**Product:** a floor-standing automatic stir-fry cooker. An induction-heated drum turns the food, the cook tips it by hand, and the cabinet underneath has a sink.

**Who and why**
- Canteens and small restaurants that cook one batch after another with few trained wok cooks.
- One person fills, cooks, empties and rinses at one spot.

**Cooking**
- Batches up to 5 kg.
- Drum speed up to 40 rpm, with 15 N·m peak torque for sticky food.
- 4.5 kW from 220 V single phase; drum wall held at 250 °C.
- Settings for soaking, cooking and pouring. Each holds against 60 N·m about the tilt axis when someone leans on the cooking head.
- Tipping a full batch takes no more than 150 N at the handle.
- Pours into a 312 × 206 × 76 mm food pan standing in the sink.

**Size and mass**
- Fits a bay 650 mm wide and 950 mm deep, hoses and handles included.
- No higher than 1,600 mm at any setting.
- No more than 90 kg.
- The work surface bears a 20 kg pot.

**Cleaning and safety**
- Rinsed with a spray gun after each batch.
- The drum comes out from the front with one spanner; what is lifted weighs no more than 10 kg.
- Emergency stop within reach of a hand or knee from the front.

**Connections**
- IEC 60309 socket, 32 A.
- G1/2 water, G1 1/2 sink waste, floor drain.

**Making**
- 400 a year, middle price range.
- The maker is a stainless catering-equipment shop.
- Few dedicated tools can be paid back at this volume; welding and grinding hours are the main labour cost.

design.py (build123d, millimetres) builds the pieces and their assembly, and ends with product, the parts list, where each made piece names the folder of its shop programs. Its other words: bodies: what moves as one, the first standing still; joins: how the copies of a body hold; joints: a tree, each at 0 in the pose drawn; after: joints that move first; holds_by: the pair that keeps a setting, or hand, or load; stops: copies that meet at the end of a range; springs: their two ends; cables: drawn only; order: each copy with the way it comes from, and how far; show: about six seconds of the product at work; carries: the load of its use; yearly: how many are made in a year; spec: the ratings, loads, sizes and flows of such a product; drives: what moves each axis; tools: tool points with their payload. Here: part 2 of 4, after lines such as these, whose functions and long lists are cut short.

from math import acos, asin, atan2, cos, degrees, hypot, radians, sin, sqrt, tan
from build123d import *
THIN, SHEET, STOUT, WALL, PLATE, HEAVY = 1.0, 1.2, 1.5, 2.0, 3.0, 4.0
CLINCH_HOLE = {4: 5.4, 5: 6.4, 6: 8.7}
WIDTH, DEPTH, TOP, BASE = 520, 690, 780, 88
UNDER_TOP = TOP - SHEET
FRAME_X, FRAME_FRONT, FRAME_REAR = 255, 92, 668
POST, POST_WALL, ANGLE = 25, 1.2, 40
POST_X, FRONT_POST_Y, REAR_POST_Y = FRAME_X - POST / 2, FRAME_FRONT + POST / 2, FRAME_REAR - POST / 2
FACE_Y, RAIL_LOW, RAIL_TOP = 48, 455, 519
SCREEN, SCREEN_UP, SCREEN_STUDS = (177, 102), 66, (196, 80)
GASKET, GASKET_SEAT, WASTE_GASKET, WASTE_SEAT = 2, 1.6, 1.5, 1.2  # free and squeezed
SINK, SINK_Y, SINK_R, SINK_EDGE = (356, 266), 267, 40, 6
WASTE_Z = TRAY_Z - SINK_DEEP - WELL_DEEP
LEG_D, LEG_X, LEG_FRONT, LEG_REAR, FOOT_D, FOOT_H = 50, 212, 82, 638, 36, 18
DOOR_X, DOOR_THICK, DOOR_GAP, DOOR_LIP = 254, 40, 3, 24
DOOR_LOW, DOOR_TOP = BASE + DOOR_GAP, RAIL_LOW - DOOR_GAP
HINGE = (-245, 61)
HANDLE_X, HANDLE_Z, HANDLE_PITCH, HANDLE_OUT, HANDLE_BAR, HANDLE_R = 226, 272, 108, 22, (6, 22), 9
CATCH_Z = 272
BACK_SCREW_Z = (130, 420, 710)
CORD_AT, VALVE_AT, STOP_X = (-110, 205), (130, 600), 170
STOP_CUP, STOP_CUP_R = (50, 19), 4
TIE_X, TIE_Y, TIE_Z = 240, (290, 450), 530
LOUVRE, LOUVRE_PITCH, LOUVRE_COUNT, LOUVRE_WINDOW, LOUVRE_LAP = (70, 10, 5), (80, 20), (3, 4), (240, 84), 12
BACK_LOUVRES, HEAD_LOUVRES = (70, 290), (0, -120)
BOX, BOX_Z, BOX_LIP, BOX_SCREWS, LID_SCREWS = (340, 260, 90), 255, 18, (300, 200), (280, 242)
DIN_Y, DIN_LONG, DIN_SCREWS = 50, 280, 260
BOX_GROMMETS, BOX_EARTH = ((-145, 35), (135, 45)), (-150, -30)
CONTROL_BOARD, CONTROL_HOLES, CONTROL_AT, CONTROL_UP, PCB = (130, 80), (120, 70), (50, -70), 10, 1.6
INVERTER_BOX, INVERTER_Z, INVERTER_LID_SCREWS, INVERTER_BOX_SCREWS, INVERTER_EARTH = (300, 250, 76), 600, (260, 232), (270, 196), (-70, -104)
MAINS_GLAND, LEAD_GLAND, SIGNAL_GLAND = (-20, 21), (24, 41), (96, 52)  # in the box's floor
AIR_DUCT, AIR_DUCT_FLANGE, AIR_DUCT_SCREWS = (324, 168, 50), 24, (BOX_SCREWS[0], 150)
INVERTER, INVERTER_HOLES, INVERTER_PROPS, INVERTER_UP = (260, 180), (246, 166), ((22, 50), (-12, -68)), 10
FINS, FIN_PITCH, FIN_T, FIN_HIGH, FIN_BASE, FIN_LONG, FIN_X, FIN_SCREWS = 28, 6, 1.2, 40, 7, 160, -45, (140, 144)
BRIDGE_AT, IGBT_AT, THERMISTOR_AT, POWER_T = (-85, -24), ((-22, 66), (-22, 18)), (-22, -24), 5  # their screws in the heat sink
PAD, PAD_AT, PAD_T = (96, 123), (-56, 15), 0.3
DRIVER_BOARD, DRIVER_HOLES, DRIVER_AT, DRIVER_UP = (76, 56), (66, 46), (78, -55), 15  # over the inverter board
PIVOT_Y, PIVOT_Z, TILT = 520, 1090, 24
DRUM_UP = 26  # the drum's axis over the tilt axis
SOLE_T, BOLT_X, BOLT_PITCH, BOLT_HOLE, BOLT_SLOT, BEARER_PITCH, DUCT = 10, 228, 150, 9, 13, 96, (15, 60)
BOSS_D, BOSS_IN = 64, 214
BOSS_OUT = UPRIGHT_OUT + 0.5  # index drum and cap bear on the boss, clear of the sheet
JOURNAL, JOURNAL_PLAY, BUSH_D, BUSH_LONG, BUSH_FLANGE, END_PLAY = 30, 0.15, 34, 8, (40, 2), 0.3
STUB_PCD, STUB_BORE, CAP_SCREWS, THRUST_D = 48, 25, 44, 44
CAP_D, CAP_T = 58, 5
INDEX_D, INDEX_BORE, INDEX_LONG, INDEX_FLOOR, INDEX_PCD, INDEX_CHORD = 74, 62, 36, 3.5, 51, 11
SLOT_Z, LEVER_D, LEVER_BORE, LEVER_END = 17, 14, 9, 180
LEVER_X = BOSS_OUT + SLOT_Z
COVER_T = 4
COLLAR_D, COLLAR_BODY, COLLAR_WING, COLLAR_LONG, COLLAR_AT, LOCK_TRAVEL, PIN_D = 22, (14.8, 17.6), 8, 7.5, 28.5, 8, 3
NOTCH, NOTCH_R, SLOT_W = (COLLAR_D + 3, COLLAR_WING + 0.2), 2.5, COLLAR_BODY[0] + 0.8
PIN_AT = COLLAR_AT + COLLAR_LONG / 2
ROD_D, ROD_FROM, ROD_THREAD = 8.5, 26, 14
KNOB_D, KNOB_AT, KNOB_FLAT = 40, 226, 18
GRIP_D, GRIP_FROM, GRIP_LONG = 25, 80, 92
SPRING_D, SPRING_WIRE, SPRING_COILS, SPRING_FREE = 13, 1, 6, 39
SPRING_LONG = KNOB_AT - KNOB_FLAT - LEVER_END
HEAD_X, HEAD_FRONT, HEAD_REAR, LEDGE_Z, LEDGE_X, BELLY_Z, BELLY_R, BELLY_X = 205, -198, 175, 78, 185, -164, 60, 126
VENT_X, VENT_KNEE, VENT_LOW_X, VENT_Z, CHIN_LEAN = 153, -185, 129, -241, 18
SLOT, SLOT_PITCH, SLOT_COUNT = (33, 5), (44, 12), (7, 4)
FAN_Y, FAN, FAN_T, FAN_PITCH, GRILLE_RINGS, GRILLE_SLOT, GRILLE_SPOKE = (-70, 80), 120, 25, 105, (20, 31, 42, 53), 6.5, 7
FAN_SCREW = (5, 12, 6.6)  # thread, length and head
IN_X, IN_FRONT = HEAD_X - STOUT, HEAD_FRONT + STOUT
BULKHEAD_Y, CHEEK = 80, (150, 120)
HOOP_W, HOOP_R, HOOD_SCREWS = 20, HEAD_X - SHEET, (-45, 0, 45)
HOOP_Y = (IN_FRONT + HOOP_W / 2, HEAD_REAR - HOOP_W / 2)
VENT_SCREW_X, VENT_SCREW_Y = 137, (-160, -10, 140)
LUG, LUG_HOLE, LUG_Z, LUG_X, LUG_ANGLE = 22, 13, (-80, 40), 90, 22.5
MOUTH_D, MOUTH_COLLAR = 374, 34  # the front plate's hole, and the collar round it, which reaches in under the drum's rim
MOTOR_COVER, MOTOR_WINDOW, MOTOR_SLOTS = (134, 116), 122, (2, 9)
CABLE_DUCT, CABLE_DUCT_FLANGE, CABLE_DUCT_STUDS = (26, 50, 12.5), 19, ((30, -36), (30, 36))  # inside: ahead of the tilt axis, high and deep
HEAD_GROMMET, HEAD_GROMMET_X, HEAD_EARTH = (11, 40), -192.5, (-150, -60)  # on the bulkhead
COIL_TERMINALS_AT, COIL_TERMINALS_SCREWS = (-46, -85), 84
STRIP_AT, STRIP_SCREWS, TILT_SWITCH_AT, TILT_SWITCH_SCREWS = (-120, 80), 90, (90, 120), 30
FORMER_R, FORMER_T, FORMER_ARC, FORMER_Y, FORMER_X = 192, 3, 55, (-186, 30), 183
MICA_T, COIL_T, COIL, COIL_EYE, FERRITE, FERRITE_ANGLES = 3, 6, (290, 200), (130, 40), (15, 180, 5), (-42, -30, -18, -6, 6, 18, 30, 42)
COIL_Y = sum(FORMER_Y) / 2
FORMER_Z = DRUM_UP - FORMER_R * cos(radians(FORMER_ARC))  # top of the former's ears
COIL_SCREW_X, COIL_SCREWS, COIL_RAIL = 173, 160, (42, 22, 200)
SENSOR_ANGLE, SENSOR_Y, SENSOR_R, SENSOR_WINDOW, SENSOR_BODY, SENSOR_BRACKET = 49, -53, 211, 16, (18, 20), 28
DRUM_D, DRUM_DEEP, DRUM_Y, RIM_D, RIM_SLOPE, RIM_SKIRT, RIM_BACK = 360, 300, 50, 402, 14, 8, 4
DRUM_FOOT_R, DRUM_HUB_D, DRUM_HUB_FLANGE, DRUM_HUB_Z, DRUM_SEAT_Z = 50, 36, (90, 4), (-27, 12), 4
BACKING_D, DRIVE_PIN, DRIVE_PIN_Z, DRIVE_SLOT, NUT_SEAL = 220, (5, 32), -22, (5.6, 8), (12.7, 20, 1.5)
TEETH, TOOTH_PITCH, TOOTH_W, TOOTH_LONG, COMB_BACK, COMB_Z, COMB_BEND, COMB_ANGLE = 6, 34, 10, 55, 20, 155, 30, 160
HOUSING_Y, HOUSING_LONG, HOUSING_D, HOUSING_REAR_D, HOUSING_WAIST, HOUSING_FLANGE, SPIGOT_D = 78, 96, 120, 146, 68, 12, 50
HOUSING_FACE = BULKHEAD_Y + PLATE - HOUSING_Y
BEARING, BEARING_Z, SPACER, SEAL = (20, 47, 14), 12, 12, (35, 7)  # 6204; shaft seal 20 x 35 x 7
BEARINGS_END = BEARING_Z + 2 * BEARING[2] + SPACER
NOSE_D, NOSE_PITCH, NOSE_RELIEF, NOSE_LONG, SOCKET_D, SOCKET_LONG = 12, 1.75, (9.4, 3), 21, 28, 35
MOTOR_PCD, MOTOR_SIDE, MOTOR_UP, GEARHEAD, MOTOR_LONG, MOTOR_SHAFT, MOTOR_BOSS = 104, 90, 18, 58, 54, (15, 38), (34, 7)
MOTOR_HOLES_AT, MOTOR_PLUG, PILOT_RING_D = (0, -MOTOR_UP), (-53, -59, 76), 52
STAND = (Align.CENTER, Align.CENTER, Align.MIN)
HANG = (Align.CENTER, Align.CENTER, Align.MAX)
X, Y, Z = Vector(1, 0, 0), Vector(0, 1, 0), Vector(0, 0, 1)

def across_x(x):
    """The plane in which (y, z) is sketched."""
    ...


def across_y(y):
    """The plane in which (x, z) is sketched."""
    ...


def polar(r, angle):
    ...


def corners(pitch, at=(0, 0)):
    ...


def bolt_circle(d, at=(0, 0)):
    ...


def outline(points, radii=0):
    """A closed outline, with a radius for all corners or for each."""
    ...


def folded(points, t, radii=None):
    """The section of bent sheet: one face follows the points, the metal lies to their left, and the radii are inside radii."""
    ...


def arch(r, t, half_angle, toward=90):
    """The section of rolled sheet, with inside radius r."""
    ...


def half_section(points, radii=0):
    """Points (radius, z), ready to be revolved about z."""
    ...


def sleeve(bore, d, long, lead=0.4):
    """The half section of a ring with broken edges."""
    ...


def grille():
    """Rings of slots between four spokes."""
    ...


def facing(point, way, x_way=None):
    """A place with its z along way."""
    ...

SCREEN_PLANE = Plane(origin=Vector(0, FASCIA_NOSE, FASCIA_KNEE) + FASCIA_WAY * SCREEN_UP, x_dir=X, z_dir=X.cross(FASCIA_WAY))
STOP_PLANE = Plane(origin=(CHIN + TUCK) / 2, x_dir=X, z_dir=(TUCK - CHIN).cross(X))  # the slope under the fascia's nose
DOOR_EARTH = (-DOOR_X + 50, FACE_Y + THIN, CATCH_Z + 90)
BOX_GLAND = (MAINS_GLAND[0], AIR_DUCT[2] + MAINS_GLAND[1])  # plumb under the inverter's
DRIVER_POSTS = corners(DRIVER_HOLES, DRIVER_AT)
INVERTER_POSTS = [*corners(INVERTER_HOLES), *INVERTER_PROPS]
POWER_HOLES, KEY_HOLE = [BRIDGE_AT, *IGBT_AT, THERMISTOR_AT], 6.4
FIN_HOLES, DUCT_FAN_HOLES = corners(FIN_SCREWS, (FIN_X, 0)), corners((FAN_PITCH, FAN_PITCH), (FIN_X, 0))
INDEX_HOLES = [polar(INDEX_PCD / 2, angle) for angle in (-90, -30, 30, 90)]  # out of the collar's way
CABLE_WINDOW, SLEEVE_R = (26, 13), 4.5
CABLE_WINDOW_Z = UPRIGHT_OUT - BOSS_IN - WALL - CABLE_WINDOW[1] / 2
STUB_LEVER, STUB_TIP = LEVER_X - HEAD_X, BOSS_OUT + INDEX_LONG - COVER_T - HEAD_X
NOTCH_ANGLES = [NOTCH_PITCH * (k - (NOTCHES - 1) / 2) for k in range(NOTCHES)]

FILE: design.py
def make_index_drum():
    """A cup with a slot for the lever, and a square notch in both sides of the slot at each setting.

    Its teeth are 5.8 thick at the bore. 60 N m is 900 N on each of two flanks, or about 80 MPa.
    """
    a, b, c = BUSH_FLANGE[0] / 2 + 0.05, INDEX_BORE / 2, INDEX_D / 2
    with BuildPart() as part:
        revolve(half_section([(a + 0.4, 0), (c - 0.5, 0), (c, 0.5), (c, INDEX_LONG - 1.5), (c - 1.5, INDEX_LONG), (b + 0.5, INDEX_LONG), (b, INDEX_LONG - 0.5), (b, INDEX_FLOOR),
                              (a, INDEX_FLOOR), (a, 0.4)]), Axis.Z)
        with Locations(*[(x, y, INDEX_FLOOR) for x, y in INDEX_HOLES]):
            Hole(2.65, INDEX_FLOOR)
        with Locations((-INDEX_CHORD, 0, SLOT_Z)):
            Box(INDEX_D, INDEX_D, SLOT_W, align=(Align.MAX, Align.CENTER, Align.CENTER), mode=Mode.SUBTRACT)
        for angle in NOTCH_ANGLES:
            with BuildSketch(Plane(origin=(0, 0, SLOT_Z), x_dir=Z, z_dir=(*polar(1, 180 + angle), 0))):
                RectangleRounded(*NOTCH, NOTCH_R)
            extrude(amount=INDEX_D, mode=Mode.SUBTRACT)
    return part.part


def make_hub_cover():
    r = INDEX_BORE / 2 - 0.4
    with BuildPart() as part:
        revolve(half_section([(0, 0), (r, 0), (r, COVER_T - 0.6), (r - 0.6, COVER_T), (0, COVER_T)]), Axis.Z)
        with Locations((0, 0, COVER_T)):
            CounterSinkHole(3.3, 6.75, counter_sink_angle=90)
    return part.part


# The lever's pieces lie along z, measured from the tilt axis.
LEVER_ROOT, LEVER_ROOT_D, LEVER_CROSS_HOLE = (2 - JOURNAL / 2, JOURNAL / 2 + 1), LEVER_D - 0.05, 6.1  # ground
PIN_SLOT = (PIN_D + 0.2, PIN_AT - LOCK_TRAVEL + 0.08, PIN_AT - 0.08)  # width, and the centres of its ends


def make_lever_tube():
    a, b, r, (root, step) = LEVER_BORE / 2, LEVER_D / 2, LEVER_ROOT_D / 2, LEVER_ROOT
    with BuildPart() as part:
        revolve(half_section([(a, root), (r - 1, root), (r, root + 1), (r, step), (b, step), (b, LEVER_END - 0.3), (b - 0.3, LEVER_END), (a, LEVER_END)]), Axis.Z)
        with BuildSketch(across_x(0)):
            SlotCenterPoint((0, (PIN_SLOT[1] + PIN_SLOT[2]) / 2), (0, PIN_SLOT[2]), PIN_SLOT[0])
            Circle(LEVER_CROSS_HOLE / 2)
        extrude(amount=LEVER_D, both=True, mode=Mode.SUBTRACT)
    return part.part


def collar_ring():
    with BuildPart() as part:
        revolve(sleeve(LEVER_D + 0.15, COLLAR_D, COLLAR_LONG), Axis.Z)
    return part.part


def make_lock_collar():
    """A ring milled to a cross: its body runs in the slot, and its two wings drop into a notch."""
    with BuildPart() as part:
        add(collar_ring())
        with BuildSketch():
            Rectangle(*COLLAR_BODY)
            Rectangle(COLLAR_D + 2, COLLAR_WING)
        extrude(amount=COLLAR_LONG, mode=Mode.INTERSECT)
        with Locations(facing((0, 0, COLLAR_LONG / 2), X)):
            Hole(PIN_D / 2)
    return part.part


ROD_END = KNOB_AT - KNOB_FLAT + ROD_THREAD


def make_push_rod():
    r, neck = ROD_D / 2, ROD_END - ROD_THREAD - 3
    with BuildPart() as part:
        revolve(half_section([(0, ROD_FROM), (r - 0.5, ROD_FROM), (r, ROD_FROM + 0.5), (r, neck), (4, neck + 0.5), (4, ROD_END - 0.9), (3.1, ROD_END), (0, ROD_END)]), Axis.Z)
        with Locations(facing((0, 0, PIN_AT), X)):
            Hole(PIN_D / 2)
    return part.part


def spring_pin(d, long):
    """A slotted spring pin, as it sits in its hole, about its middle; free, it is 0.4 larger."""
    with BuildPart() as part:
        with Locations((0, 0, -long / 2)):
            add(pin(d + 0.04, long))
        Hole(0.3 * d)
        Box(d, 0.2, long, align=(Align.MIN, Align.CENTER, Align.CENTER), mode=Mode.SUBTRACT)
    return part.part


def make_lock_spring():
    with BuildPart() as part:
        Cylinder(SPRING_D / 2, SPRING_LONG, align=STAND)
        Hole(SPRING_D / 2 - SPRING_WIRE)
    return part.part


def make_grip():
    a, b = 0.97 * LEVER_D / 2, GRIP_D / 2
    with BuildPart() as part:
        revolve(half_section([(a, 0), (b, 0), (b, 5), (b - 2, 9), (b, GRIP_LONG / 2), (b - 0.5, GRIP_LONG), (a, GRIP_LONG)], [0, 1.5, 1, 4, 200, 3, 0]), Axis.Z)
    return part.part


def make_knob():
    with BuildPart() as part:
        Sphere(KNOB_D / 2)
        split(bisect_by=Plane.XY.offset(-KNOB_FLAT))
        with Locations((0, 0, -KNOB_FLAT)):
            Cylinder(4, ROD_THREAD, align=STAND, mode=Mode.SUBTRACT)
    return part.part


# ======================================================================== Head
def head_outline(inset=0.0):
    """The body as seen from the front: hood, ledges, flanks and belly."""
    x = HEAD_X - inset
    with BuildSketch() as sketch:
        add(outline([(x, LEDGE_Z - inset), (-x, LEDGE_Z - inset), (-x, BELLY_Z + inset), (x, BELLY_Z + inset)], [2 * STOUT - inset] * 2 + [BELLY_R - inset] * 2))
        if not inset:
            with BuildSketch(mode=Mode.PRIVATE) as hood:
                with Locations((0, DRUM_UP)):
                    Circle(HEAD_X)
                split(bisect_by=Plane.XZ.offset(10 - LEDGE_Z), keep=Keep.BOTTOM)
            add(hood.sketch)
    return sketch.sketch


VENT_LINE = [(-VENT_X, BELLY_Z), (-VENT_X, VENT_KNEE), (-VENT_LOW_X, VENT_Z), (VENT_LOW_X, VENT_Z), (VENT_X, VENT_KNEE), (VENT_X, BELLY_Z)]
CHIN_Y = HEAD_FRONT + (VENT_KNEE - VENT_Z) * tan(radians(CHIN_LEAN))


def end_outline():
    """Body and vented box together."""
    with BuildSketch() as sketch:
        add(head_outline())
        add(outline([(-VENT_X, BELLY_Z + 5), *VENT_LINE[1:-1], (VENT_X, BELLY_Z + 5)]))
    return sketch.sketch


def make_front_plate():
    """With the chin that closes the vented box."""
    with BuildPart() as part:
        section = folded([(HEAD_FRONT, DRUM_UP + HEAD_X + 5), (HEAD_FRONT, VENT_KNEE), (CHIN_Y, VENT_Z)], STOUT)
        extrude(across_x(0) * section, amount=HEAD_X + 5, both=True)
        extrude(across_y(HEAD_FRONT - 5) * end_outline(), amount=40, dir=Y, mode=Mode.INTERSECT)
        with Locations(facing((0, HEAD_FRONT, DRUM_UP), Y)):
            Hole(MOUTH_D / 2)
    return part.part


def make_front_collar():
    """What drips off the drum's rim or runs down the front plate stays outside it."""
    with BuildPart() as part:
        Cylinder(MOUTH_D / 2 + SHEET, MOUTH_COLLAR, align=STAND)
        Hole(MOUTH_D / 2)
    return part.part


def stub_holes():
    with BuildSketch() as sketch:
        Circle(JOURNAL / 2 + 0.1)
        with Locations(*bolt_circle(STUB_PCD)):
            Circle(3.3)
    return sketch.sketch


def make_right_shell():
    with BuildPart() as part:
        section = folded([(BELLY_X, BELLY_Z), (HEAD_X, BELLY_Z), (HEAD_X, LEDGE_Z), (LEDGE_X, LEDGE_Z)], STOUT, [BELLY_R - STOUT, STOUT])
        extrude(across_y(IN_FRONT) * section, amount=HEAD_REAR - IN_FRONT, dir=Y)
        extrude(across_x(IN_X) * stub_holes(), amount=STOUT, dir=X, mode=Mode.SUBTRACT)
        with Locations(*[(VENT_SCREW_X, y, BELLY_Z) for y in VENT_SCREW_Y]):
            Cylinder(2.4, STOUT, align=STAND, mode=Mode.SUBTRACT)
    return part.part


def make_left_shell():
    with BuildPart() as part:
        mirror(make_right_shell(), about=Plane.YZ)
    return part.part


def make_cheek():
    """It ties a stub shaft to the bulkhead; 60 N m on the lock, 20 outside the bush, bends it by 130 MPa."""
    front, half = BULKHEAD_Y - CHEEK[0], CHEEK[1] / 2
    with BuildPart() as part:
        extrude(across_x(IN_X) * outline([(front, -half), (BULKHEAD_Y, -half), (BULKHEAD_Y, half), (front, half)], [20, 0, 0, 20]), amount=PLATE, dir=-X)
        with BuildSketch(across_x(IN_X)):
            add(stub_holes())
            with Locations(*CABLE_DUCT_STUDS):
                Circle(2)
        extrude(amount=-PLATE, mode=Mode.SUBTRACT)
    return part.part


def make_cable_duct():
    """It shuts the cables off from the drum, from the hollow shaft to the bulkhead; z = 0 is the left cheek, x points back"""
    front, high, deep = CABLE_DUCT
    a, b, bend = high / 2, high / 2 + CABLE_DUCT_FLANGE, 2 * THIN
    with BuildPart() as part:
        extrude(across_x(bend - front) * folded([(-b, 0), (-a, 0), (-a, deep), (a, deep), (a, 0), (b, 0)], THIN), amount=BULKHEAD_Y - 0.5 + front - bend, dir=X)
        extrude(across_y(0) * folded([(-front, 0.3), (-front, deep), (0, deep)], THIN), amount=a - bend, both=True)
        with Locations(*CABLE_DUCT_STUDS):
            Hole(2.25)
    return part.part


GROMMET_HOLE, GROMMET_BORE = 28, 23
STRIP_HOLES = [(STRIP_AT[0], STRIP_AT[1] + k * STRIP_SCREWS / 2) for k in (-1, 1)]
TILT_SWITCH_HOLES = [(TILT_SWITCH_AT[0] + k * TILT_SWITCH_SCREWS / 2, TILT_SWITCH_AT[1]) for k in (-1, 1)]
COIL_TERMINALS_HOLES = [(COIL_TERMINALS_AT[0] + k * COIL_TERMINALS_SCREWS / 2, COIL_TERMINALS_AT[1]) for k in (-1, 1)]
BULKHEAD_NUTS = STRIP_HOLES + TILT_SWITCH_HOLES + COIL_TERMINALS_HOLES


def make_bulkhead():
    """It carries the spindle, and keeps the drum's heat from the motor and the terminals."""
    with BuildPart() as part:
        with BuildSketch(across_y(BULKHEAD_Y)):
            with Locations((0, DRUM_UP)):
                Circle(HOOP_R - 1)
            Rectangle(2 * LEDGE_X - 2, 2 * (DRUM_UP + HEAD_X), mode=Mode.INTERSECT)
            split(bisect_by=Plane.XZ, keep=Keep.BOTTOM)
            add(head_outline(STOUT))
            with Locations((0, DRUM_UP)):
                Circle(SPIGOT_D / 2 + 0.1, mode=Mode.SUBTRACT)
            with Locations((HEAD_GROMMET_X, 0)):
                RectangleRounded(*HEAD_GROMMET, SLEEVE_R, mode=Mode.SUBTRACT)
            for d, places in ((6.6, bolt_circle(MOTOR_PCD, (0, DRUM_UP))), (CLINCH_HOLE[4], BULKHEAD_NUTS)):
                with Locations(*places):
                    Circle(d / 2, mode=Mode.SUBTRACT)
        extrude(amount=PLATE, dir=Y)
    return part.part


HOOP_ARC = 90 - degrees(asin((LEDGE_Z - DRUM_UP) / (HOOP_R - HEAVY)))
HOOD_ARC = 90 - degrees(asin((LEDGE_Z + 0.3 - DRUM_UP) / HOOP_R))


def on_hood(r, angle, y):
    """A place on the hood, about the drum's axis."""
    x, z = polar(1, 90 + angle)
    return facing((r * x, y, r * z), (x, 0, z))


def make_hoop():
    with BuildPart() as part:
        extrude(across_y(0) * arch(HOOP_R - HEAVY, HEAVY, HOOP_ARC), amount=HOOP_W / 2, both=True)
        with Locations(*[on_hood(HOOP_R + 1, a, 0) for a in HOOD_SCREWS]):
            Hole(2, HEAVY + 2)
    return part.part


def make_hood():
    with BuildPart() as part:
        extrude(across_y(IN_FRONT + 0.2) * arch(HOOP_R, SHEET, HOOD_ARC), amount=HEAD_REAR - IN_FRONT - 0.2, dir=Y)
        with Locations(*[on_hood(HEAD_X + 1, a, y) for y in HOOP_Y for a in HOOD_SCREWS]):
            Hole(2.4, 4)
    return part.part


FAN_HOLES = [at for y in FAN_Y for at in corners((FAN_PITCH, FAN_PITCH), (0, y))]


def make_vented_box():
    """Fans blow in through its floor; the air leaves by its flanks."""
    (x0, z0), (x1, z1) = VENT_LINE[3:5]
    back = STOUT / cos(radians(CHIN_LEAN)) + 0.2
    with BuildPart() as part:
        extrude(across_y(HEAD_FRONT) * folded([(-BELLY_X, BELLY_Z), *VENT_LINE, (BELLY_X, BELLY_Z)], SHEET), amount=HEAD_REAR - HEAD_FRONT, dir=Y)
        chin = outline([(HEAD_FRONT + back, 0), (HEAD_FRONT + back, VENT_KNEE), (CHIN_Y + back - SHEET * tan(radians(CHIN_LEAN)) / 2, VENT_Z + 2 * SHEET),
                        (CHIN_Y + back - SHEET * tan(radians(CHIN_LEAN)) / 2, VENT_Z - 5), (HEAD_FRONT - 5, VENT_Z - 5), (HEAD_FRONT - 5, 0)])
        extrude(across_x(0) * chin, amount=HEAD_X, both=True, mode=Mode.SUBTRACT)
        for side in (-1, 1):
            with BuildSketch(Plane(origin=(side * (x0 + x1) / 2, 0, (z0 + z1) / 2), x_dir=Y, z_dir=(side * (z1 - z0), 0, x0 - x1))):
                with GridLocations(*SLOT_PITCH, *SLOT_COUNT):
                    SlotOverall(*SLOT)
            extrude(amount=-SHEET, mode=Mode.SUBTRACT)
        with BuildSketch(Plane.XY.offset(VENT_Z)):
            with Locations(*[(0, y) for y in FAN_Y]):
                add(grille())
        extrude(amount=SHEET, mode=Mode.SUBTRACT)
        with Locations(*[facing((x, y, VENT_Z), -Z) for x, y in FAN_HOLES]):
            CounterSinkHole(FAN_SCREW[0] / 2 + 0.1, FAN_SCREW[2] / 2 + 0.05, SHEET, 90)  # flush screws: a fan is undone from below and drawn out at the back
        with Locations(*[(side * VENT_SCREW_X, y, BELLY_Z) for side in (-1, 1) for y in VENT_SCREW_Y]):
            Cylinder(CLINCH_HOLE[4] / 2, SHEET, align=HANG, mode=Mode.SUBTRACT)
    return part.part


def make_cover_lug():
    """Its foot is welded on x = 0; its face, on z = 0, takes a screw of the rear cover."""
    with BuildPart() as part:
        extrude(across_y(0) * folded([(LUG, 0), (0, 0), (0, -LUG)], STOUT), amount=LUG / 2, both=True)
        with Locations((LUG_HOLE, 0)):
            Hole(CLINCH_HOLE[4] / 2)
    return part.part


LUGS = [facing((side * IN_X, HEAD_REAR, z), Y, -side * X) for side in (-1, 1) for z in LUG_Z] + [facing((side * LUG_X, HEAD_REAR, VENT_Z + SHEET), Y, Z) for side in (-1, 1)]
LUG_R = sqrt((HOOP_R - HEAVY) ** 2 - (LUG / 2) ** 2)
LUGS += [facing((x * LUG_R, HEAD_REAR, DRUM_UP + z * LUG_R), Y, (-x, 0, -z)) for x, z in (polar(1, 90 + side * LUG_ANGLE) for side in (-1, 1))]  # under the rear hoop
LUG_SCREWS = [place * Pos(LUG_HOLE, 0, 0) for place in LUGS]


def make_rear_cover():
    with BuildPart() as part:
        with BuildSketch(across_y(0)):
            add(end_outline())
            with Locations((0, DRUM_UP + MOTOR_UP)):
                RectangleRounded(MOTOR_WINDOW, MOTOR_WINDOW, 5, mode=Mode.SUBTRACT)
            with Locations(*[(p.position.X, p.position.Z) for p in LUG_SCREWS]):
                Circle(2.4, mode=Mode.SUBTRACT)
            with Locations(HEAD_LOUVRES):
                RectangleRounded(*LOUVRE_WINDOW, 4, mode=Mode.SUBTRACT)
        extrude(amount=THIN, dir=Y)
    return part.part


def make_motor_cover():
    """Its slots are in its underside, which faces down at every setting."""
    half, long = MOTOR_COVER[0] / 2, MOTOR_COVER[1]
    with BuildPart() as part:
        extrude(across_x(0) * folded([(0, -half), (long, -half), (long, half), (0, half)], THIN, [6, 6]), amount=half - THIN, both=True)
        with BuildSketch(Plane.XY.offset(-half)):
            with Locations((0, (long - 6) / 2)), GridLocations(SLOT_PITCH[1], SLOT_PITCH[0], *MOTOR_SLOTS[::-1]):
                SlotOverall(*SLOT, rotation=90)
        extrude(amount=THIN, mode=Mode.SUBTRACT)
    return part.part


def make_motor_cover_side():
    half, long = MOTOR_COVER[0] / 2, MOTOR_COVER[1]
    with BuildPart() as part:
        extrude(across_x(0) * outline([(0, -half), (long, -half), (long, half), (0, half)], [0, 6 + THIN, 6 + THIN, 0]), amount=THIN / 2, both=True)
    return part.part


# ======================================================================== Heater: origin on the drum's axis, in the middle of the coil
EAR_Z = FORMER_Z - DRUM_UP


def former_section():
    with BuildSketch() as sketch:
        add(arch(FORMER_R, FORMER_T, FORMER_ARC + 2, -90))
        with Locations((0, EAR_Z - FORMER_T / 2)):
            Rectangle(2 * FORMER_X, FORMER_T)
        Circle(FORMER_R, mode=Mode.SUBTRACT)
        split(bisect_by=Plane.XZ.offset(-EAR_Z))
    return sketch.sketch


FORMER_LONG = FORMER_Y[1] - FORMER_Y[0]
FORMER_HOLES = corners((2 * COIL_SCREW_X, COIL_SCREWS))
SIGHTS = [Rot(0, side * SENSOR_ANGLE, 0) * Pos(0, SENSOR_Y, 0) * Rot(180, 0, 0) for side in (1, -1)]  # z points out through the left and the right sensor


def former_moulding():
    with BuildPart() as part:
        extrude(across_y(0) * former_section(), amount=FORMER_LONG / 2, both=True)
        with Locations(*[(x, y, EAR_Z) for x, y in FORMER_HOLES]):
            Hole(2.5)
    return part.part


def make_coil_former():
    with BuildPart() as part:
        add(former_moulding())
        with Locations(*SIGHTS):
            Hole(SENSOR_WINDOW / 2)
    return part.part


def make_sensor_bracket():
    """The right one; its foot is welded under the coil rail."""
    s, c, top = sin(radians(SENSOR_ANGLE)), cos(radians(SENSOR_ANGLE)), EAR_Z - FORMER_T - WALL
    knee, end = (SENSOR_R + top * c) / s, (SENSOR_R * s - SENSOR_BRACKET / 2 * c, -SENSOR_R * c - SENSOR_BRACKET / 2 * s)
    with BuildPart() as part:
        extrude(across_y(0) * folded([(IN_X - 2 * WALL, top), (knee, top), end], STOUT), amount=SENSOR_BRACKET / 2, both=True)
        with Locations(facing((SENSOR_R * s, 0, -SENSOR_R * c), (s, 0, -c))):
            Hole(6.2)
    return part.part


def make_coil_rail():
    """Its upright leg is welded to the shell, on x = 0; the former's ear lies on z = 0."""
    wide, high, long = COIL_RAIL
    with BuildPart() as part:
        extrude(across_y(0) * folded([(-wide, -WALL), (0, -WALL), (0, high)], WALL), amount=long / 2, both=True)
        with Locations((COIL_SCREW_X - IN_X, 0)), GridLocations(0, COIL_SCREWS, 1, 2):
            Hole(CLINCH_HOLE[4] / 2)
    return part.part


def make_coil():
    inner = FORMER_R + FORMER_T
    with BuildPart() as part:
        with BuildSketch():
            RectangleRounded(*COIL, 90)
            RectangleRounded(*COIL_EYE, 19, mode=Mode.SUBTRACT)
        extrude(amount=-2 * FORMER_R)
        extrude(across_y(0) * arch(inner, COIL_T, FORMER_ARC, -90), amount=COIL[1], both=True, mode=Mode.INTERSECT)
    return part.part


def make_mica_mat():
    with BuildPart() as part:
        extrude(across_y(0) * arch(FORMER_R - MICA_T, MICA_T, FORMER_ARC - 2, -90), amount=FORMER_LONG / 2, both=True)
        with Locations(*SIGHTS):
            Hole(SENSOR_WINDOW / 2)
    return part.part


def make_ferrite_bar():
    with BuildPart() as part:
        Box(*FERRITE, align=HANG)
    return part.part


def make_fan():
    with BuildPart() as part:
        with BuildSketch():
            RectangleRounded(FAN, FAN, 6)
            Circle(FAN / 2 - 2.5, mode=Mode.SUBTRACT)
            with GridLocations(FAN_PITCH, FAN_PITCH, 2, 2):
                Circle(2.15, mode=Mode.SUBTRACT)
        extrude(amount=FAN_T)
        with Locations((0, 0, FAN_T)):
            Cylinder(22, FAN_T - 3, align=HANG)
            Box(FAN - 2, 5, 3, align=HANG)
            Box(5, FAN - 2, 3, align=HANG)
        with Locations((0, 0, 12)), PolarLocations(37, 7):
            Box(34, 24, 1.5, rotation=(35, 0, 0))
    return part.part


# ======================================================================== Drum
DRUM_LINE = [(DRUM_HUB_D / 2, 0), (DRUM_D / 2, 0), (DRUM_D / 2, DRUM_DEEP)]


def make_drum():
    with BuildPart() as part:
        revolve(Plane.XZ * folded(DRUM_LINE[::-1], WALL, [DRUM_FOOT_R]), Axis.Z)
    return part.part


RIM_LINE = [(DRUM_D / 2 + WALL + 0.1, 0), (RIM_D / 2 - SHEET - RIM_SLOPE, 0), (RIM_D / 2 - SHEET, RIM_SLOPE), (RIM_D / 2 - SHEET, RIM_SLOPE + RIM_SKIRT)]
RIM_R = 4


def make_drum_rim():
    """It stiffens the mouth and sheds food clear of the gap round the drum; z points back."""
    with BuildPart() as part:
        revolve(Plane.XZ * folded(RIM_LINE[::-1], SHEET, [RIM_R, RIM_R]), Axis.Z)
    return part.part


def make_backing_disc():
    """Welded to the hub and, at its edge, to the drum's floor. The loaded drum's 16 N m bend the floor there by 15 MPa, and the disc at the hub by 18"""
    with BuildPart() as part:
        with BuildSketch():
            Circle(BACKING_D / 2)
            Circle(DRUM_HUB_D / 2 + 0.1, mode=Mode.SUBTRACT)
            with Locations((BACKING_D / 3, 0)):
                Circle(2, mode=Mode.SUBTRACT)  # vents the gap while it is welded
        extrude(amount=-HEAVY)
    return part.part


HUB_BACK, HUB_HOLE = -WALL - HEAVY, 13


def make_drum_hub():
    """It slides on the spindle, over the drive pin. A dome nut inside the drum holds it: one hand holds the drum, and the other undoes the nut."""
    (low, high), r, f, back = DRUM_HUB_Z, DRUM_HUB_D / 2 - 0.05, DRUM_HUB_FLANGE[0] / 2, HUB_BACK - DRUM_HUB_FLANGE[1]
    seat = BEARING[0] / 2
    with BuildPart() as part:
        revolve(half_section([(seat + 0.8, low), (r - 0.5, low), (r, low + 0.5), (r, back), (f - 0.5, back), (f, back + 0.5), (f, HUB_BACK), (r, HUB_BACK), (r, high - 6), (r - 6, high),
                              (HUB_HOLE / 2, high), (HUB_HOLE / 2, DRUM_SEAT_Z), (seat, DRUM_SEAT_Z), (seat, low + 0.8)]), Axis.Z)
        with Locations((0, 0, low)):
            Box(2 * DRUM_HUB_D, *DRIVE_SLOT, align=STAND, mode=Mode.SUBTRACT)
    return part.part


def make_comb():
    """Its back stands on the drum's wall, on x = 0; its teeth lean the way the drum runs."""
    long, root = (TEETH - 1) * TOOTH_PITCH + TOOTH_W, COMB_BACK + 6
    tip = (root + TOOTH_LONG * cos(radians(COMB_BEND)), TOOTH_LONG * sin(radians(COMB_BEND)))
    with BuildPart() as part:
        extrude(folded([(0, -HEAVY / 2), (root, -HEAVY / 2), tip], HEAVY), amount=long / 2, both=True)
        with BuildSketch(across_y(0)):
            with Locations((COMB_BACK - 8, 0)), GridLocations(0, TOOTH_PITCH, 1, TEETH - 1):
                RectangleRounded(2 * TOOTH_LONG, TOOTH_PITCH - TOOTH_W, 8, align=(Align.MIN, Align.CENTER))
        extrude(amount=TOOTH_LONG, both=True, mode=Mode.SUBTRACT)
    return part.part


# ======================================================================== Spindle unit
CIRCLIP_OUT, CIRCLIP_IN = (19, 1.2, 1.3), (49.5, 1.75, 1.85)  # DIN 471 20 and DIN 472 47: groove, thickness, width
SHOULDER_Z, CROSS_HOLE_Z = (DRUM_Y - z - HOUSING_Y for z in (DRUM_SEAT_Z, DRIVE_PIN_Z))
SPINDLE_END = BEARINGS_END + SOCKET_LONG
SOCKET_BORE, SOCKET_DEEP, MOTOR_KEY, SOCKET_KEYWAY, SOCKET_KEYWAY_LONG = 15.1, 31, (5, 5, 25), MOTOR_SHAFT[0] / 2 + 2.3, 22

KEYWAY_END, KEYWAY_RELIEF = SPINDLE_END - SOCKET_KEYWAY_LONG, 21  # the broach runs out into a groove, which takes its chips


def make_bearing_housing():
    s, f, g, w, b, p, end = SPIGOT_D / 2, HOUSING_D / 2, HOUSING_REAR_D / 2, HOUSING_WAIST / 2, BEARING[1] / 2, PILOT_RING_D / 2, HOUSING_LONG
    front, rear, clip, ledge = HOUSING_FACE + HOUSING_FLANGE, end - HOUSING_FLANGE, BEARINGS_END + CIRCLIP_IN[2], end - MOTOR_BOSS[1]
    with BuildPart() as part:
        revolve(half_section([(SEAL[0] / 2 + 0.6, 0), (s - 0.8, 0), (s, 0.8), (s, HOUSING_FACE), (f - 0.5, HOUSING_FACE), (f, HOUSING_FACE + 0.5), (f, front), (w, front), (w, rear), (g, rear),
                              (g, end - 0.5), (g - 0.5, end), (p + 0.6, end), (p, end - 0.6), (p, ledge), (b + 1, ledge), (b + 1, clip + 6), (b, clip + 3), (b, clip), (CIRCLIP_IN[0] / 2, clip),
                              (CIRCLIP_IN[0] / 2, BEARINGS_END), (b, BEARINGS_END), (b, BEARING_Z), (16, BEARING_Z), (16, SEAL[1]), (SEAL[0] / 2, SEAL[1]), (SEAL[0] / 2, 1)]), Axis.Z)
        with Locations(*[(x, y, HOUSING_FACE) for x, y in bolt_circle(MOTOR_PCD)]):
            Cylinder(3, HOUSING_FLANGE, align=STAND, mode=Mode.SUBTRACT)
        with Locations(*[(x, y, end) for x, y in bolt_circle(MOTOR_PCD, MOTOR_HOLES_AT)]):
            Hole(3, HOUSING_FLANGE)
    return part.part


def make_pilot_ring():
    """Pressed in behind the bearings, 0.05 tight; it centres the gearhead's boss."""
    with BuildPart() as part:
        revolve(sleeve(MOTOR_BOSS[0] + 0.05, PILOT_RING_D + 0.05, MOTOR_BOSS[1] - 0.2), Axis.Z)
    return part.part


def make_spindle():
    """The bearings' seats are k6. The gearmotor's keyed shaft enters its socket with 0.1 of play, and so passes torque only."""
    seat, land, n, s, m = BEARING[0] / 2 + 0.005, BEARING[0] / 2 - 0.015, NOSE_D / 2, SOCKET_D / 2, SOCKET_BORE / 2
    tip, groove, floor = SHOULDER_Z - NOSE_LONG, BEARING_Z - CIRCLIP_OUT[2], SPINDLE_END - SOCKET_DEEP
    neck, relief, drilled = NOSE_RELIEF[0] / 2, SHOULDER_Z - NOSE_RELIEF[1], MOTOR_SHAFT[0] / 2 - 0.5
    with BuildPart() as part:
        revolve(half_section([(0, tip), (n - 1.2, tip), (n, tip + 1.2), (n, relief), (neck, relief), (neck, SHOULDER_Z), (land - 0.8, SHOULDER_Z), (land, SHOULDER_Z + 1.5),
                              (land, groove), (CIRCLIP_OUT[0] / 2, groove), (CIRCLIP_OUT[0] / 2, BEARING_Z), (seat, BEARING_Z), (seat, BEARINGS_END), (s - 0.5, BEARINGS_END), (s, BEARINGS_END + 0.5),
                              (s, SPINDLE_END - 0.5), (s - 0.5, SPINDLE_END), (m + 0.5, SPINDLE_END), (m, SPINDLE_END - 0.5), (m, KEYWAY_END), (KEYWAY_RELIEF / 2, KEYWAY_END),
                              (KEYWAY_RELIEF / 2, floor), (drilled, floor), (drilled, floor - 1), (0, floor - 1 - drilled * tan(radians(20)))]), Axis.Z)
        with Locations((0, 0, SPINDLE_END)):
            Box(SOCKET_KEYWAY, MOTOR_KEY[0], SOCKET_KEYWAY_LONG, align=(Align.MIN, Align.CENTER, Align.MAX), mode=Mode.SUBTRACT)
        with Locations(facing((0, 0, CROSS_HOLE_Z), X)):
            Hole(DRIVE_PIN[0] / 2)
    return part.part


def make_inner_spacer():
    with BuildPart() as part:
        revolve(sleeve(BEARING[0] + 0.2, 26, SPACER), Axis.Z)
    return part.part


def make_outer_spacer():
    with BuildPart() as part:
        revolve(sleeve(41, BEARING[1] - 0.15, SPACER), Axis.Z)
    return part.part


def ring(bore, d, long):
    with BuildPart() as part:
        Cylinder(d / 2, long, align=STAND)
        Hole(bore / 2)
    return part.part


def circlip(groove, t, back, lug):
    """It tapers from its back to two lugs for the pliers. back and lug are radial heights, negative in a bore."""
    r = groove / 2
    inner, outer = sorted([(r, 0), (r + 0.72 * back, -0.28 * back)])  # radius and centre
    eyes = [polar(r + lug / 2 + lug / 40, side * degrees((abs(lug) / 2 + 1) / (r + lug / 2))) for side in (-1, 1)]
    with BuildPart() as part:
        with BuildSketch():
            with Locations((outer[1], 0)):
                Circle(outer[0])
            with Locations((inner[1], 0)):
                Circle(inner[0], mode=Mode.SUBTRACT)
            Rectangle(groove, abs(lug) + 2, align=(Align.MIN, Align.CENTER), mode=Mode.SUBTRACT)
            with Locations(*eyes):
                Circle(abs(lug) / 2)
                Circle(abs(lug) / 4, mode=Mode.SUBTRACT)
        extrude(amount=t)
    return part.part


def make_shaft_seal():
    a, b, w = BEARING[0] / 2 - 0.015, SEAL[0] / 2, SEAL[1]
    with BuildPart() as part:
        revolve(half_section([(a + 1, w), (b - 0.5, w), (b, w - 0.5), (b, 0), (b - 1.5, 0), (b - 1.5, w - 1.5), (a + 2.5, w - 1.5), (a + 2.5, 1), (a + 1, 1), (a, 2), (a, 2.5), (a + 1, 4)]), Axis.Z)
    return part.part


def make_gearmotor():
    """Its flange is on z = 0, its shaft on the z axis, its body toward +z."""
    with BuildPart() as part:
        with BuildSketch():
            with Locations(MOTOR_HOLES_AT):
                RectangleRounded(MOTOR_SIDE, MOTOR_SIDE, 8)
            with Locations(*bolt_circle(MOTOR_PCD, MOTOR_HOLES_AT)):
                Circle(3.3, mode=Mode.SUBTRACT)
        extrude(amount=GEARHEAD + 2)
        with Locations(MOTOR_HOLES_AT):
            Cylinder(44, GEARHEAD + MOTOR_LONG, align=STAND)
        chamfer(part.edges().sort_by(Axis.Z)[-1], 3)
        Cylinder(MOTOR_BOSS[0] / 2 - 0.02, MOTOR_BOSS[1], align=HANG)
        with Locations((MOTOR_PLUG[0] + 2, MOTOR_PLUG[1] - 8, MOTOR_PLUG[2])):
            Box(16, 56, 24, align=(Align.CENTER, Align.MIN, Align.MIN))
        Cylinder(MOTOR_SHAFT[0] / 2 + 0.05, 2 * 20, mode=Mode.SUBTRACT)
    return part.part


def make_gearmotor_shaft():
    tip = -MOTOR_SHAFT[1]
    with BuildPart() as part:
        with Locations((0, 0, tip)):
            Cylinder(MOTOR_SHAFT[0] / 2 - 0.01, 19.9 - tip, align=STAND)
        chamfer(part.edges().sort_by(Axis.Z)[0], 0.6)
        with BuildSketch(across_x(MOTOR_SHAFT[0] / 2 - 3)):
            with Locations((0, MOTOR_KEY_Z)):
                SlotOverall(MOTOR_KEY[2], MOTOR_KEY[0], rotation=90)
        extrude(amount=4, mode=Mode.SUBTRACT)
    return part.part


MOTOR_KEY_Z = 2 + MOTOR_KEY[2] / 2 - MOTOR_SHAFT[1]


def key(size):
    """A round-ended key that stands on x = 0 and lies along z."""
    with BuildPart() as part:
        with BuildSketch(across_x(0)):
            SlotOverall(size[2], size[0], rotation=90)
        extrude(amount=size[1])
    return part.part


# ======================================================================== Standard parts
def cap_screw(d, long):
    head, socket = {3: (5.5, 2.5), 4: (7, 3), 5: (8.5, 4), 6: (10, 5)}[d]
    with BuildPart() as part:
        Cylinder(head / 2, d, align=STAND)
        with BuildSketch(Plane.XY.offset(d)):
            RegularPolygon(socket / 2, 6, major_radius=False)
        extrude(amount=-0.55 * d, mode=Mode.SUBTRACT)
        Cylinder(d / 2, long, align=HANG)
    return part.part


def button_screw(d, long):
    head, high, socket = {3: (5.7, 1.65, 2), 4: (7.6, 2.2, 2.5), 5: (9.5, 2.75, 3), 6: (10.5, 3.3, 4)}[d]
    with BuildPart() as part:
        revolve(half_section([(0, -long), (0.38 * d, -long), (d / 2, 0.12 * d - long), (d / 2, 0), (head / 2, 0), (head / 2, 0.15 * high), (0.45 * head, 0.4 * high), (0.25 * head, high), (0, high)]), Axis.Z)
        with BuildSketch(Plane.XY.offset(high)):
            RegularPolygon(socket / 2, 6, major_radius=False)
        extrude(amount=-0.6 * high, mode=Mode.SUBTRACT)
    return part.part


def sunk_screw(d, long, head):
    cone = (head - d) / 2
    with BuildPart() as part:
        revolve(half_section([(0, -long), (d / 2 - 0.5, -long), (d / 2, 0.5 - long), (d / 2, -cone), (head / 2, 0), (0, 0)]), Axis.Z)
        with BuildSketch():
            RegularPolygon(0.32 * d, 6, major_radius=False)
        extrude(amount=-0.45 * d, mode=Mode.SUBTRACT)
    return part.part


def make_tapping_screw():
    with BuildPart() as part:
        revolve(half_section([(0, -9.5), (0.4, -9.5), (2.1, -6.1), (2.1, 0), (4, 0), (4, 2), (2.6, 3.5), (0, 3.5)]), Axis.Z)
        with Locations((0, 0, 3.5)):
            Box(4, 0.9, 2, align=HANG, mode=Mode.SUBTRACT)
            Box(0.9, 4, 2, align=HANG, mode=Mode.SUBTRACT)
    return part.part


def nut(d, flats, high):
    with BuildPart() as part:
        with BuildSketch():
            RegularPolygon(flats / 2, 6, major_radius=False)
            Circle(d / 2, mode=Mode.SUBTRACT)
        extrude(amount=high)
    return part.part


def flange_nut(d, flats, high, flange):
    with BuildPart() as part:
        add(nut(d, flats, high))
        Cylinder(flange / 2, d / 5, align=STAND)
        Hole(d / 2)
    return part.part


def make_dome_nut():
    with BuildPart() as part:
        add(nut(NOSE_D, 18, 9.6))
        revolve(half_section([(NOSE_D / 2, 0), (8.55, 0), (8.55, 24), (0, 24), (0, 14.4), (NOSE_D / 2, 14.4)], [0, 0, 8.5, 0, 0, 0]), Axis.Z)
    return part.part


def make_bolt():
    with BuildPart() as part:
        add(flange_nut(8, 13, 8, 18))
        with Locations((0, 0, 8)):
            Cylinder(4, 8 + 16, align=HANG)
    return part.part


def clinch_nut(d, body, high):
    with BuildPart() as part:
        Cylinder(body / 2, high, align=STAND)
        Cylinder(CLINCH_HOLE[d] / 2, 0.9, align=HANG)
        Hole(d / 2)
    return part.part


def pin(d, long):
    with BuildPart() as part:
        Cylinder(d / 2, long, align=STAND)
        chamfer(part.edges().sort_by(Axis.Z)[-1], 0.1 * d)
    return part.part


STUD_FLANGE, TOOTHED, SHAFT_WASHER = 0.8, 0.6, 0.7


def weld_stud(d, long):
    with BuildPart() as part:
        add(pin(d, long))
        Cylinder(d / 2 + 0.75, STUD_FLANGE, align=STAND)
    return part.part


def grommet(t):
    """For sheet of that thickness, which lies under z = 0."""
    a, b, c = GROMMET_BORE / 2, GROMMET_HOLE / 2, GROMMET_HOLE / 2 + 2.5
    with BuildPart() as part:
        revolve(half_section([(a, 2), (c, 2), (c, 0), (b, 0), (b, -t), (c - 1.3, -t), (b, -t - 2), (a, -t - 2)]), Axis.Z)
    return part.part


def cable_tie(bundle, reach):
    """Round a bundle of cables along z; its mount is stuck to a wall on x = -reach."""
    with BuildPart() as part:
        with BuildSketch():
            RectangleRounded(bundle[0] + 2, bundle[1] + 2, bundle[0] / 2 + 0.9)
            Rectangle(reach, 6, align=(Align.MAX, Align.CENTER))
            RectangleRounded(*bundle, bundle[0] / 2 - 0.1, mode=Mode.SUBTRACT)
        extrude(amount=2.4, both=True)
        with Locations((1 - reach, 0)):
            Box(2, 19, 19)
    return part.part


def make_duct_liner():
    """It lines the slot under the left upright, and stands up in the foot as a dam against water."""
    with BuildPart() as part:
        with BuildSketch(Plane.XY.offset(SOLE_T)):
            SlotOverall(DUCT[1], DUCT[0], rotation=90)
            SlotOverall(DUCT[1] - 2, DUCT[0] - 2, rotation=90, mode=Mode.SUBTRACT)
        extrude(amount=-SOLE_T - SHEET - PLATE)
        with BuildSketch(Plane.XY.offset(-SHEET - PLATE)):
            SlotOverall(DUCT[1] + 6, DUCT[0] + 6, rotation=90)
            SlotOverall(DUCT[1] - 2, DUCT[0] - 2, rotation=90, mode=Mode.SUBTRACT)
        extrude(amount=-1.5)
    return part.part


def cable_sleeve(size, long, lip):
    """It lines an opening of that size, under z = 0; its lip lies on z = 0."""
    with BuildPart() as part:
        for grow, high, mode in ((0, -long, Mode.ADD), (lip, 1, Mode.ADD), (-1, -long, Mode.SUBTRACT), (-1, 1, Mode.SUBTRACT)):
            with BuildSketch():
                RectangleRounded(size[0] + 2 * grow, size[1] + 2 * grow, SLEEVE_R + grow)
            extrude(amount=high, mode=mode)
    return part.part


def make_shaft_liner():
    """It covers both edges of the cable shaft's bore; it is slit, and snaps behind the shaft's tip. Its flange lies on z = 0."""
    a, b, tip = STUB_BORE / 2 - 1, STUB_BORE / 2, IN_X - PLATE - BOSS_IN - BUSH_LONG
    with BuildPart() as part:
        revolve(half_section([(a, 1), (b + 2, 1), (b + 2, 0), (b, 0), (b, tip + 0.9), (b + 0.5, tip + 0.4), (b + 0.5, tip), (b - 0.1, tip - 1.5), (a, tip - 1.5)], [0.9] + [0] * 7 + [0.7]), Axis.Z)
        with Locations((0, 0, tip)), PolarLocations(0, 2, 45, 180):
            Box(2 * STUB_BORE, 1, 24, mode=Mode.SUBTRACT)
    return part.part


GLANDS = {25: (30, 30, 32), 16: (20, 24, 22)}  # by thread: across flats, high, and the lock nut's flats


def gland(size, cable_d, cables=1):
    flats, high, _ = GLANDS[size]
    with BuildPart() as part:
        add(nut(cable_d, flats, 6))
        Cylinder(size / 2, 9, align=HANG)
        Cylinder(flats / 2 - 0.5, high, align=STAND)
        fillet(part.edges().sort_by(Axis.Z)[-1], size / 5)
        with GridLocations(cable_d + 1, 0, cables, 1):
            Hole(cable_d / 2 + 0.1)
    return part.part


def gland_nut(size):
    return nut(size, GLANDS[size][2], 6)


PLUG_R = 28


def make_mains_plug():
    with BuildPart() as part:
        revolve(half_section([(0, 0), (12, 0), (14, 25), (PLUG_R, 45), (PLUG_R, 140), (PLUG_R - 2, 140), (PLUG_R - 2, 100), (0, 100)]), Axis.Z)
        with Locations((0, 0, 100)), PolarLocations(14, 3):
            Cylinder(3, 36, align=STAND)
    return part.part


# ======================================================================== Electrics in the head
def make_heat_sensor():
    """It looks along -z; its cable leaves at the side."""
    with BuildPart() as part:
        Cylinder(6, 14, align=HANG)
        Cylinder(SENSOR_BODY[0] / 2, SENSOR_BODY[1], align=STAND)
    return part.part


def footed_block(size, screws):
    with BuildPart() as part:
        Box(*size, align=STAND)
        Box(screws + 10, size[1], BLOCK_FOOT, align=STAND)
        with GridLocations(screws, 0, 2, 1):
            Hole(2.2)
    return part.part


STRIP, TILT_SWITCH, COIL_TERMINALS, BLOCK_FOOT, CUT_OUT = (78, 20, 16), (18, 14, 14), (70, 50, 30), 3, (30, 12, 5)


def make_cut_out():
    with BuildPart() as part:
        Box(*CUT_OUT, align=HANG)
    return part.part


# ======================================================================== Places
PIVOT = Pos(0, PIVOT_Y, PIVOT_Z)
HEAD = PIVOT * Rot(-TILT, 0, 0)
ABOUT = (Rot(), Rot(0, 0, 180))  # right, left
UPRIGHTS = [PIVOT * turn for turn in ABOUT]
ON_AXIS = HEAD * Pos(0, 0, DRUM_UP)
DRUM = HEAD * facing((0, DRUM_Y, DRUM_UP), -Y, X)
SPINDLE = HEAD * facing((0, HOUSING_Y, DRUM_UP), Y, X)
MOTOR = SPINDLE * Pos(0, 0, HOUSING_LONG)
HEATER = ON_AXIS * Pos(0, COIL_Y, 0)
LEVER = HEAD * facing((LEVER_X, 0, 0), -Y, X)
CONTROLS = facing((0, FRAME_REAR - POST, BOX_Z), -Y, X)
CONTROL_PCB = CONTROLS * Pos(*CONTROL_AT, CONTROL_UP)
INVERTER_UNIT = facing((0, FRAME_REAR - POST - AIR_DUCT[2], INVERTER_Z), -Y, X)
INVERTER_PCB = INVERTER_UNIT * Pos(0, 0, INVERTER_UP)
DRIVER_PCB = INVERTER_PCB * Pos(*DRIVER_AT, PCB + DRIVER_UP)
SCREEN_AT = SCREEN_PLANE.location
BACK_Y = FRAME_REAR + THIN
FLIP = Rot(180, 0, 0)


def on_axle(body, x):
    """A place on the tilt axis, with z outward."""
    return body * facing((x, 0, 0), X if x > 0 else -X, Y if x > 0 else -Y)


def on_bulkhead(at, y=BULKHEAD_Y + PLATE, way=Y):
    return HEAD * facing((at[0], y, at[1]), way, X)


def apron_place(side):
    return facing((side * (FRAME_X + 2 * THIN), 0, 0), side * X, side * Y)


STUBS = [on_axle(HEAD, side * HEAD_X) for side in (1, -1)]
INDEX = on_axle(HEAD, BOSS_OUT)  # fixed, with its middle notch toward the lever
CAP = on_axle(PIVOT, -BOSS_OUT)
LEGS = [(-LEG_X, LEG_FRONT), (LEG_X, LEG_FRONT), (-LEG_X, LEG_REAR), (LEG_X, LEG_REAR)]
BUSHES = [INDEX * FLIP, on_axle(PIVOT, -BOSS_IN)]
BOLTS = [Pos(x, y, UNDER_TOP - PLATE) * FLIP for x, y in corners((2 * BOLT_X, BOLT_PITCH), (0, PIVOT_Y))]
COIL_RAILS = [HEAD * Pos(0, COIL_Y, FORMER_Z - FORMER_T) * turn * Pos(IN_X, 0, 0) for turn in ABOUT]
FANS = [HEAD * Pos(0, y, VENT_Z + SHEET) for y in FAN_Y] + [INVERTER_UNIT * Pos(FIN_X, 0, -AIR_DUCT[2]) * FLIP]
FERRITES = [HEATER * Rot(0, a, 0) * Pos(0, 0, -FORMER_R - FORMER_T - COIL_T) for a in FERRITE_ANGLES]
CATCH = facing((POST_X, FACE_Y + DOOR_THICK, CATCH_Z), -Y)
FRAME_EARTH = facing((POST - FRAME_X, FRONT_POST_Y, CATCH_Z), X)
STOP = STOP_PLANE.location * Pos(0, 0, -STOP_CUP[1])
SIDE_TIES = [facing((TIE_X, y, TIE_Z), Y, -X) for y in TIE_Y]
WASTE = Pos(0, SINK_Y, WASTE_Z)
BOX_RAIL_Z = [z + k * pitch[1] / 2 for z, pitch in ((BOX_Z, BOX_SCREWS), (INVERTER_Z, AIR_DUCT_SCREWS)) for k in (-1, 1)]
MAINS_IN, LEADS_OUT, SIGNAL_IN = (INVERTER_UNIT * facing((x, -INVERTER_BOX[1] / 2, z), -Y, X) for x, z in (MAINS_GLAND, LEAD_GLAND, SIGNAL_GLAND))
CORD_GLANDS = [facing((CORD_AT[0], BACK_Y, CORD_AT[1]), Y, X), CONTROLS * facing((BOX_GLAND[0], BOX[1] / 2, BOX_GLAND[1]), Y, X), MAINS_IN]
GLAND_NUTS = [place * Pos(0, 0, -t) * FLIP for place, t in zip([*CORD_GLANDS, LEADS_OUT], (THIN, THIN, STOUT, STOUT))]
VALVE = facing((VALVE_AT[0], BACK_Y, VALVE_AT[1]), Y, X) * Rot(0, 0, 90)
PLUG = facing((CORD_AT[0] + 110, BACK_Y + 80, PLUG_R), X)
LOUVRE_PLATES = [facing((BACK_LOUVRES[0], BACK_Y, BACK_LOUVRES[1]), Y, -X), HEAD * facing((HEAD_LOUVRES[0], HEAD_REAR + THIN, HEAD_LOUVRES[1]), Y, -X)]
PIVOT_NUTS = [Pos(*HINGE, BASE - PLATE) * FLIP, Pos(*HINGE, RAIL_LOW + THIN)]
DOOR_BUSHES = [Pos(*HINGE, DOOR_LOW), Pos(*HINGE, DOOR_TOP) * FLIP]
BOX_GROMMET_PLACES = [CONTROLS * facing((x, BOX[1] / 2, z), Y) for x, z in BOX_GROMMETS] + [CONTROLS * Pos(CORD_AT[0], CORD_AT[1] - BOX_Z, THIN)]
SEMICONDUCTORS = [INVERTER_UNIT * Pos(*at, PAD_T) for at in POWER_HOLES]
SENSORS = [HEATER * sight * Pos(0, 0, SENSOR_R + STOUT) for sight in SIGHTS]
CABLE_DUCT_AT = HEAD * facing((PLATE - IN_X, 0, 0), X, Y)
CABLE_X = HEAD_GROMMET_X + 1  # the cables lie side by side in their duct
BOSS_LINER = PIVOT * facing((-BOSS_IN - CABLE_WINDOW_Z, 0, 0.5 - BUSH_D / 2), Z, Y)

# Fasteners: for each kind, {what it is for: places}. A screw's or a nut's z points the way from which it is put in.
CLINCH_NUTS = {
    "Control box-1": [CONTROLS * Pos(x, y, BOX[2] - THIN) * FLIP for x, y in corners(LID_SCREWS)] + [CONTROLS * Pos(k * DIN_SCREWS / 2, DIN_Y, 0) * FLIP for k in (-1, 1)],
    "Air duct-1": [INVERTER_UNIT * Pos(x, y, -STOUT) * FLIP for x, y in corners(INVERTER_BOX_SCREWS)],
    "Inverter box-1": [INVERTER_UNIT * Pos(x, y, INVERTER_BOX[2] - STOUT) * FLIP for x, y in corners(INVERTER_LID_SCREWS)],
    "Vented box-1": [HEAD * Pos(side * VENT_SCREW_X, y, BELLY_Z - SHEET) * FLIP for side in (-1, 1) for y in VENT_SCREW_Y],
    "Bulkhead-1": [on_bulkhead(at, BULKHEAD_Y, -Y) for at in BULKHEAD_NUTS],
    **{f"Coil rail-{n}": [place * Pos(COIL_SCREW_X - IN_X, k * COIL_SCREWS / 2, -WALL) * FLIP for k in (-1, 1)] for n, place in enumerate(COIL_RAILS, 1)},
    **{f"Cover lug-{n}": [HEAD * place * Pos(0, 0, -STOUT) * FLIP] for n, place in enumerate(LUG_SCREWS, 1)}}
M4_SCREWS = {
    "rail": [CONTROLS * Pos(k * DIN_SCREWS / 2, DIN_Y, 2 * THIN) for k in (-1, 1)],
    "lid": [CONTROLS * Pos(x, y, BOX[2] + THIN) for x, y in corners(LID_SCREWS)],
    "vent": [HEAD * Pos(side * VENT_SCREW_X, y, BELLY_Z + STOUT) for side in (-1, 1) for y in VENT_SCREW_Y],
    "inverter": [INVERTER_PCB * Pos(x, y, PCB) for x, y in INVERTER_POSTS],
    "inverter box": [INVERTER_UNIT * Pos(x, y, STOUT) for x, y in corners(INVERTER_BOX_SCREWS)],
    "inverter lid": [INVERTER_UNIT * Pos(x, y, INVERTER_BOX[2] + STOUT) for x, y in corners(INVERTER_LID_SCREWS)],
    "hood": [ON_AXIS * on_hood(HEAD_X, a, y) for y in HOOP_Y for a in HOOD_SCREWS],
    "rear": [HEAD * place * Pos(0, 0, THIN) for place in LUG_SCREWS]}
LONG_M4_SCREWS = {
    "heat sink": [INVERTER_UNIT * Pos(x, y, STOUT) for x, y in FIN_HOLES],
    "coil": [HEATER * Pos(x, y, EAR_Z) for x, y in FORMER_HOLES],
    "switches": [on_bulkhead(at) * Pos(0, 0, BLOCK_FOOT) for at in BULKHEAD_NUTS]}
M3_SCREWS = {
    "board": [CONTROL_PCB * Pos(x, y, PCB) for x, y in corners(CONTROL_HOLES)],
    "spacers": [INVERTER_PCB * Pos(*at) * FLIP for at in DRIVER_POSTS],
    "driver": [DRIVER_PCB * Pos(x, y, PCB) for x, y in corners(DRIVER_HOLES)],
    "handle": [facing((HANDLE_X, FACE_Y + THIN, HANDLE_Z + k * HANDLE_PITCH / 2), Y) for k in (-1, 1)]}
TAPPING_SCREWS = {
    "box": [CONTROLS * Pos(x, y, THIN) for x, y in corners(BOX_SCREWS)],
    "air duct": [INVERTER_UNIT * Pos(x, y, STOUT - AIR_DUCT[2]) for x, y in corners(AIR_DUCT_SCREWS)],
    "back": [facing((side * POST_X, BACK_Y, z), Y) for side in (-1, 1) for z in BACK_SCREW_Z]}
SCREEN_STUD_PLACES = [SCREEN_AT * Pos(x, y, -SHEET) * FLIP for x, y in corners(SCREEN_STUDS)]
SCREEN_NUTS = [place * Pos(0, 0, GASKET_SEAT + 2) for place in SCREEN_STUD_PLACES]
FAN_SCREWS = [HEAD * Pos(x, y, VENT_Z) * FLIP for x, y in FAN_HOLES] + [INVERTER_UNIT * Pos(x, y, STOUT - AIR_DUCT[2]) for x, y in DUCT_FAN_HOLES]
EARTH_STUDS = [CONTROLS * Pos(*BOX_EARTH, THIN), on_bulkhead(HEAD_EARTH), facing(DOOR_EARTH, Y), FRAME_EARTH]
INVERTER_STUD = INVERTER_UNIT * Pos(*INVERTER_EARTH)
EARTH_WASHERS = [place * Pos(0, 0, STUD_FLANGE) for place in EARTH_STUDS] + [INVERTER_STUD * Pos(0, 0, STOUT)]
DUCT_STUDS = [CABLE_DUCT_AT * Pos(x, y, -PLATE) for x, y in CABLE_DUCT_STUDS]
STUB_SCREWS = [stub * Pos(x, y, -STOUT - PLATE) * FLIP for stub in STUBS for x, y in bolt_circle(STUB_PCD)]
HOUSING_SCREWS = [on_bulkhead(at, BULKHEAD_Y, -Y) for at in bolt_circle(MOTOR_PCD, (0, DRUM_UP))]
MOTOR_SCREWS = [MOTOR * Pos(x, y, GEARHEAD + 2) for x, y in bolt_circle(MOTOR_PCD, MOTOR_HOLES_AT)]
INDEX_SCREWS = [INDEX * Pos(x, y, INDEX_FLOOR) for x, y in INDEX_HOLES]
CAP_SCREW_PLACES = [CAP * Pos(k * CAP_SCREWS / 2, 0, CAP_T) for k in (-1, 1)]
POWER_SCREWS = [place * Pos(0, 0, POWER_T) for place in SEMICONDUCTORS]
BEARINGS = [SPINDLE * Pos(0, 0, BEARING_Z + k * (BEARING[2] + SPACER)) for k in (0, 1)]
HUB_COVER = STUBS[0] * Pos(0, 0, STUB_TIP)
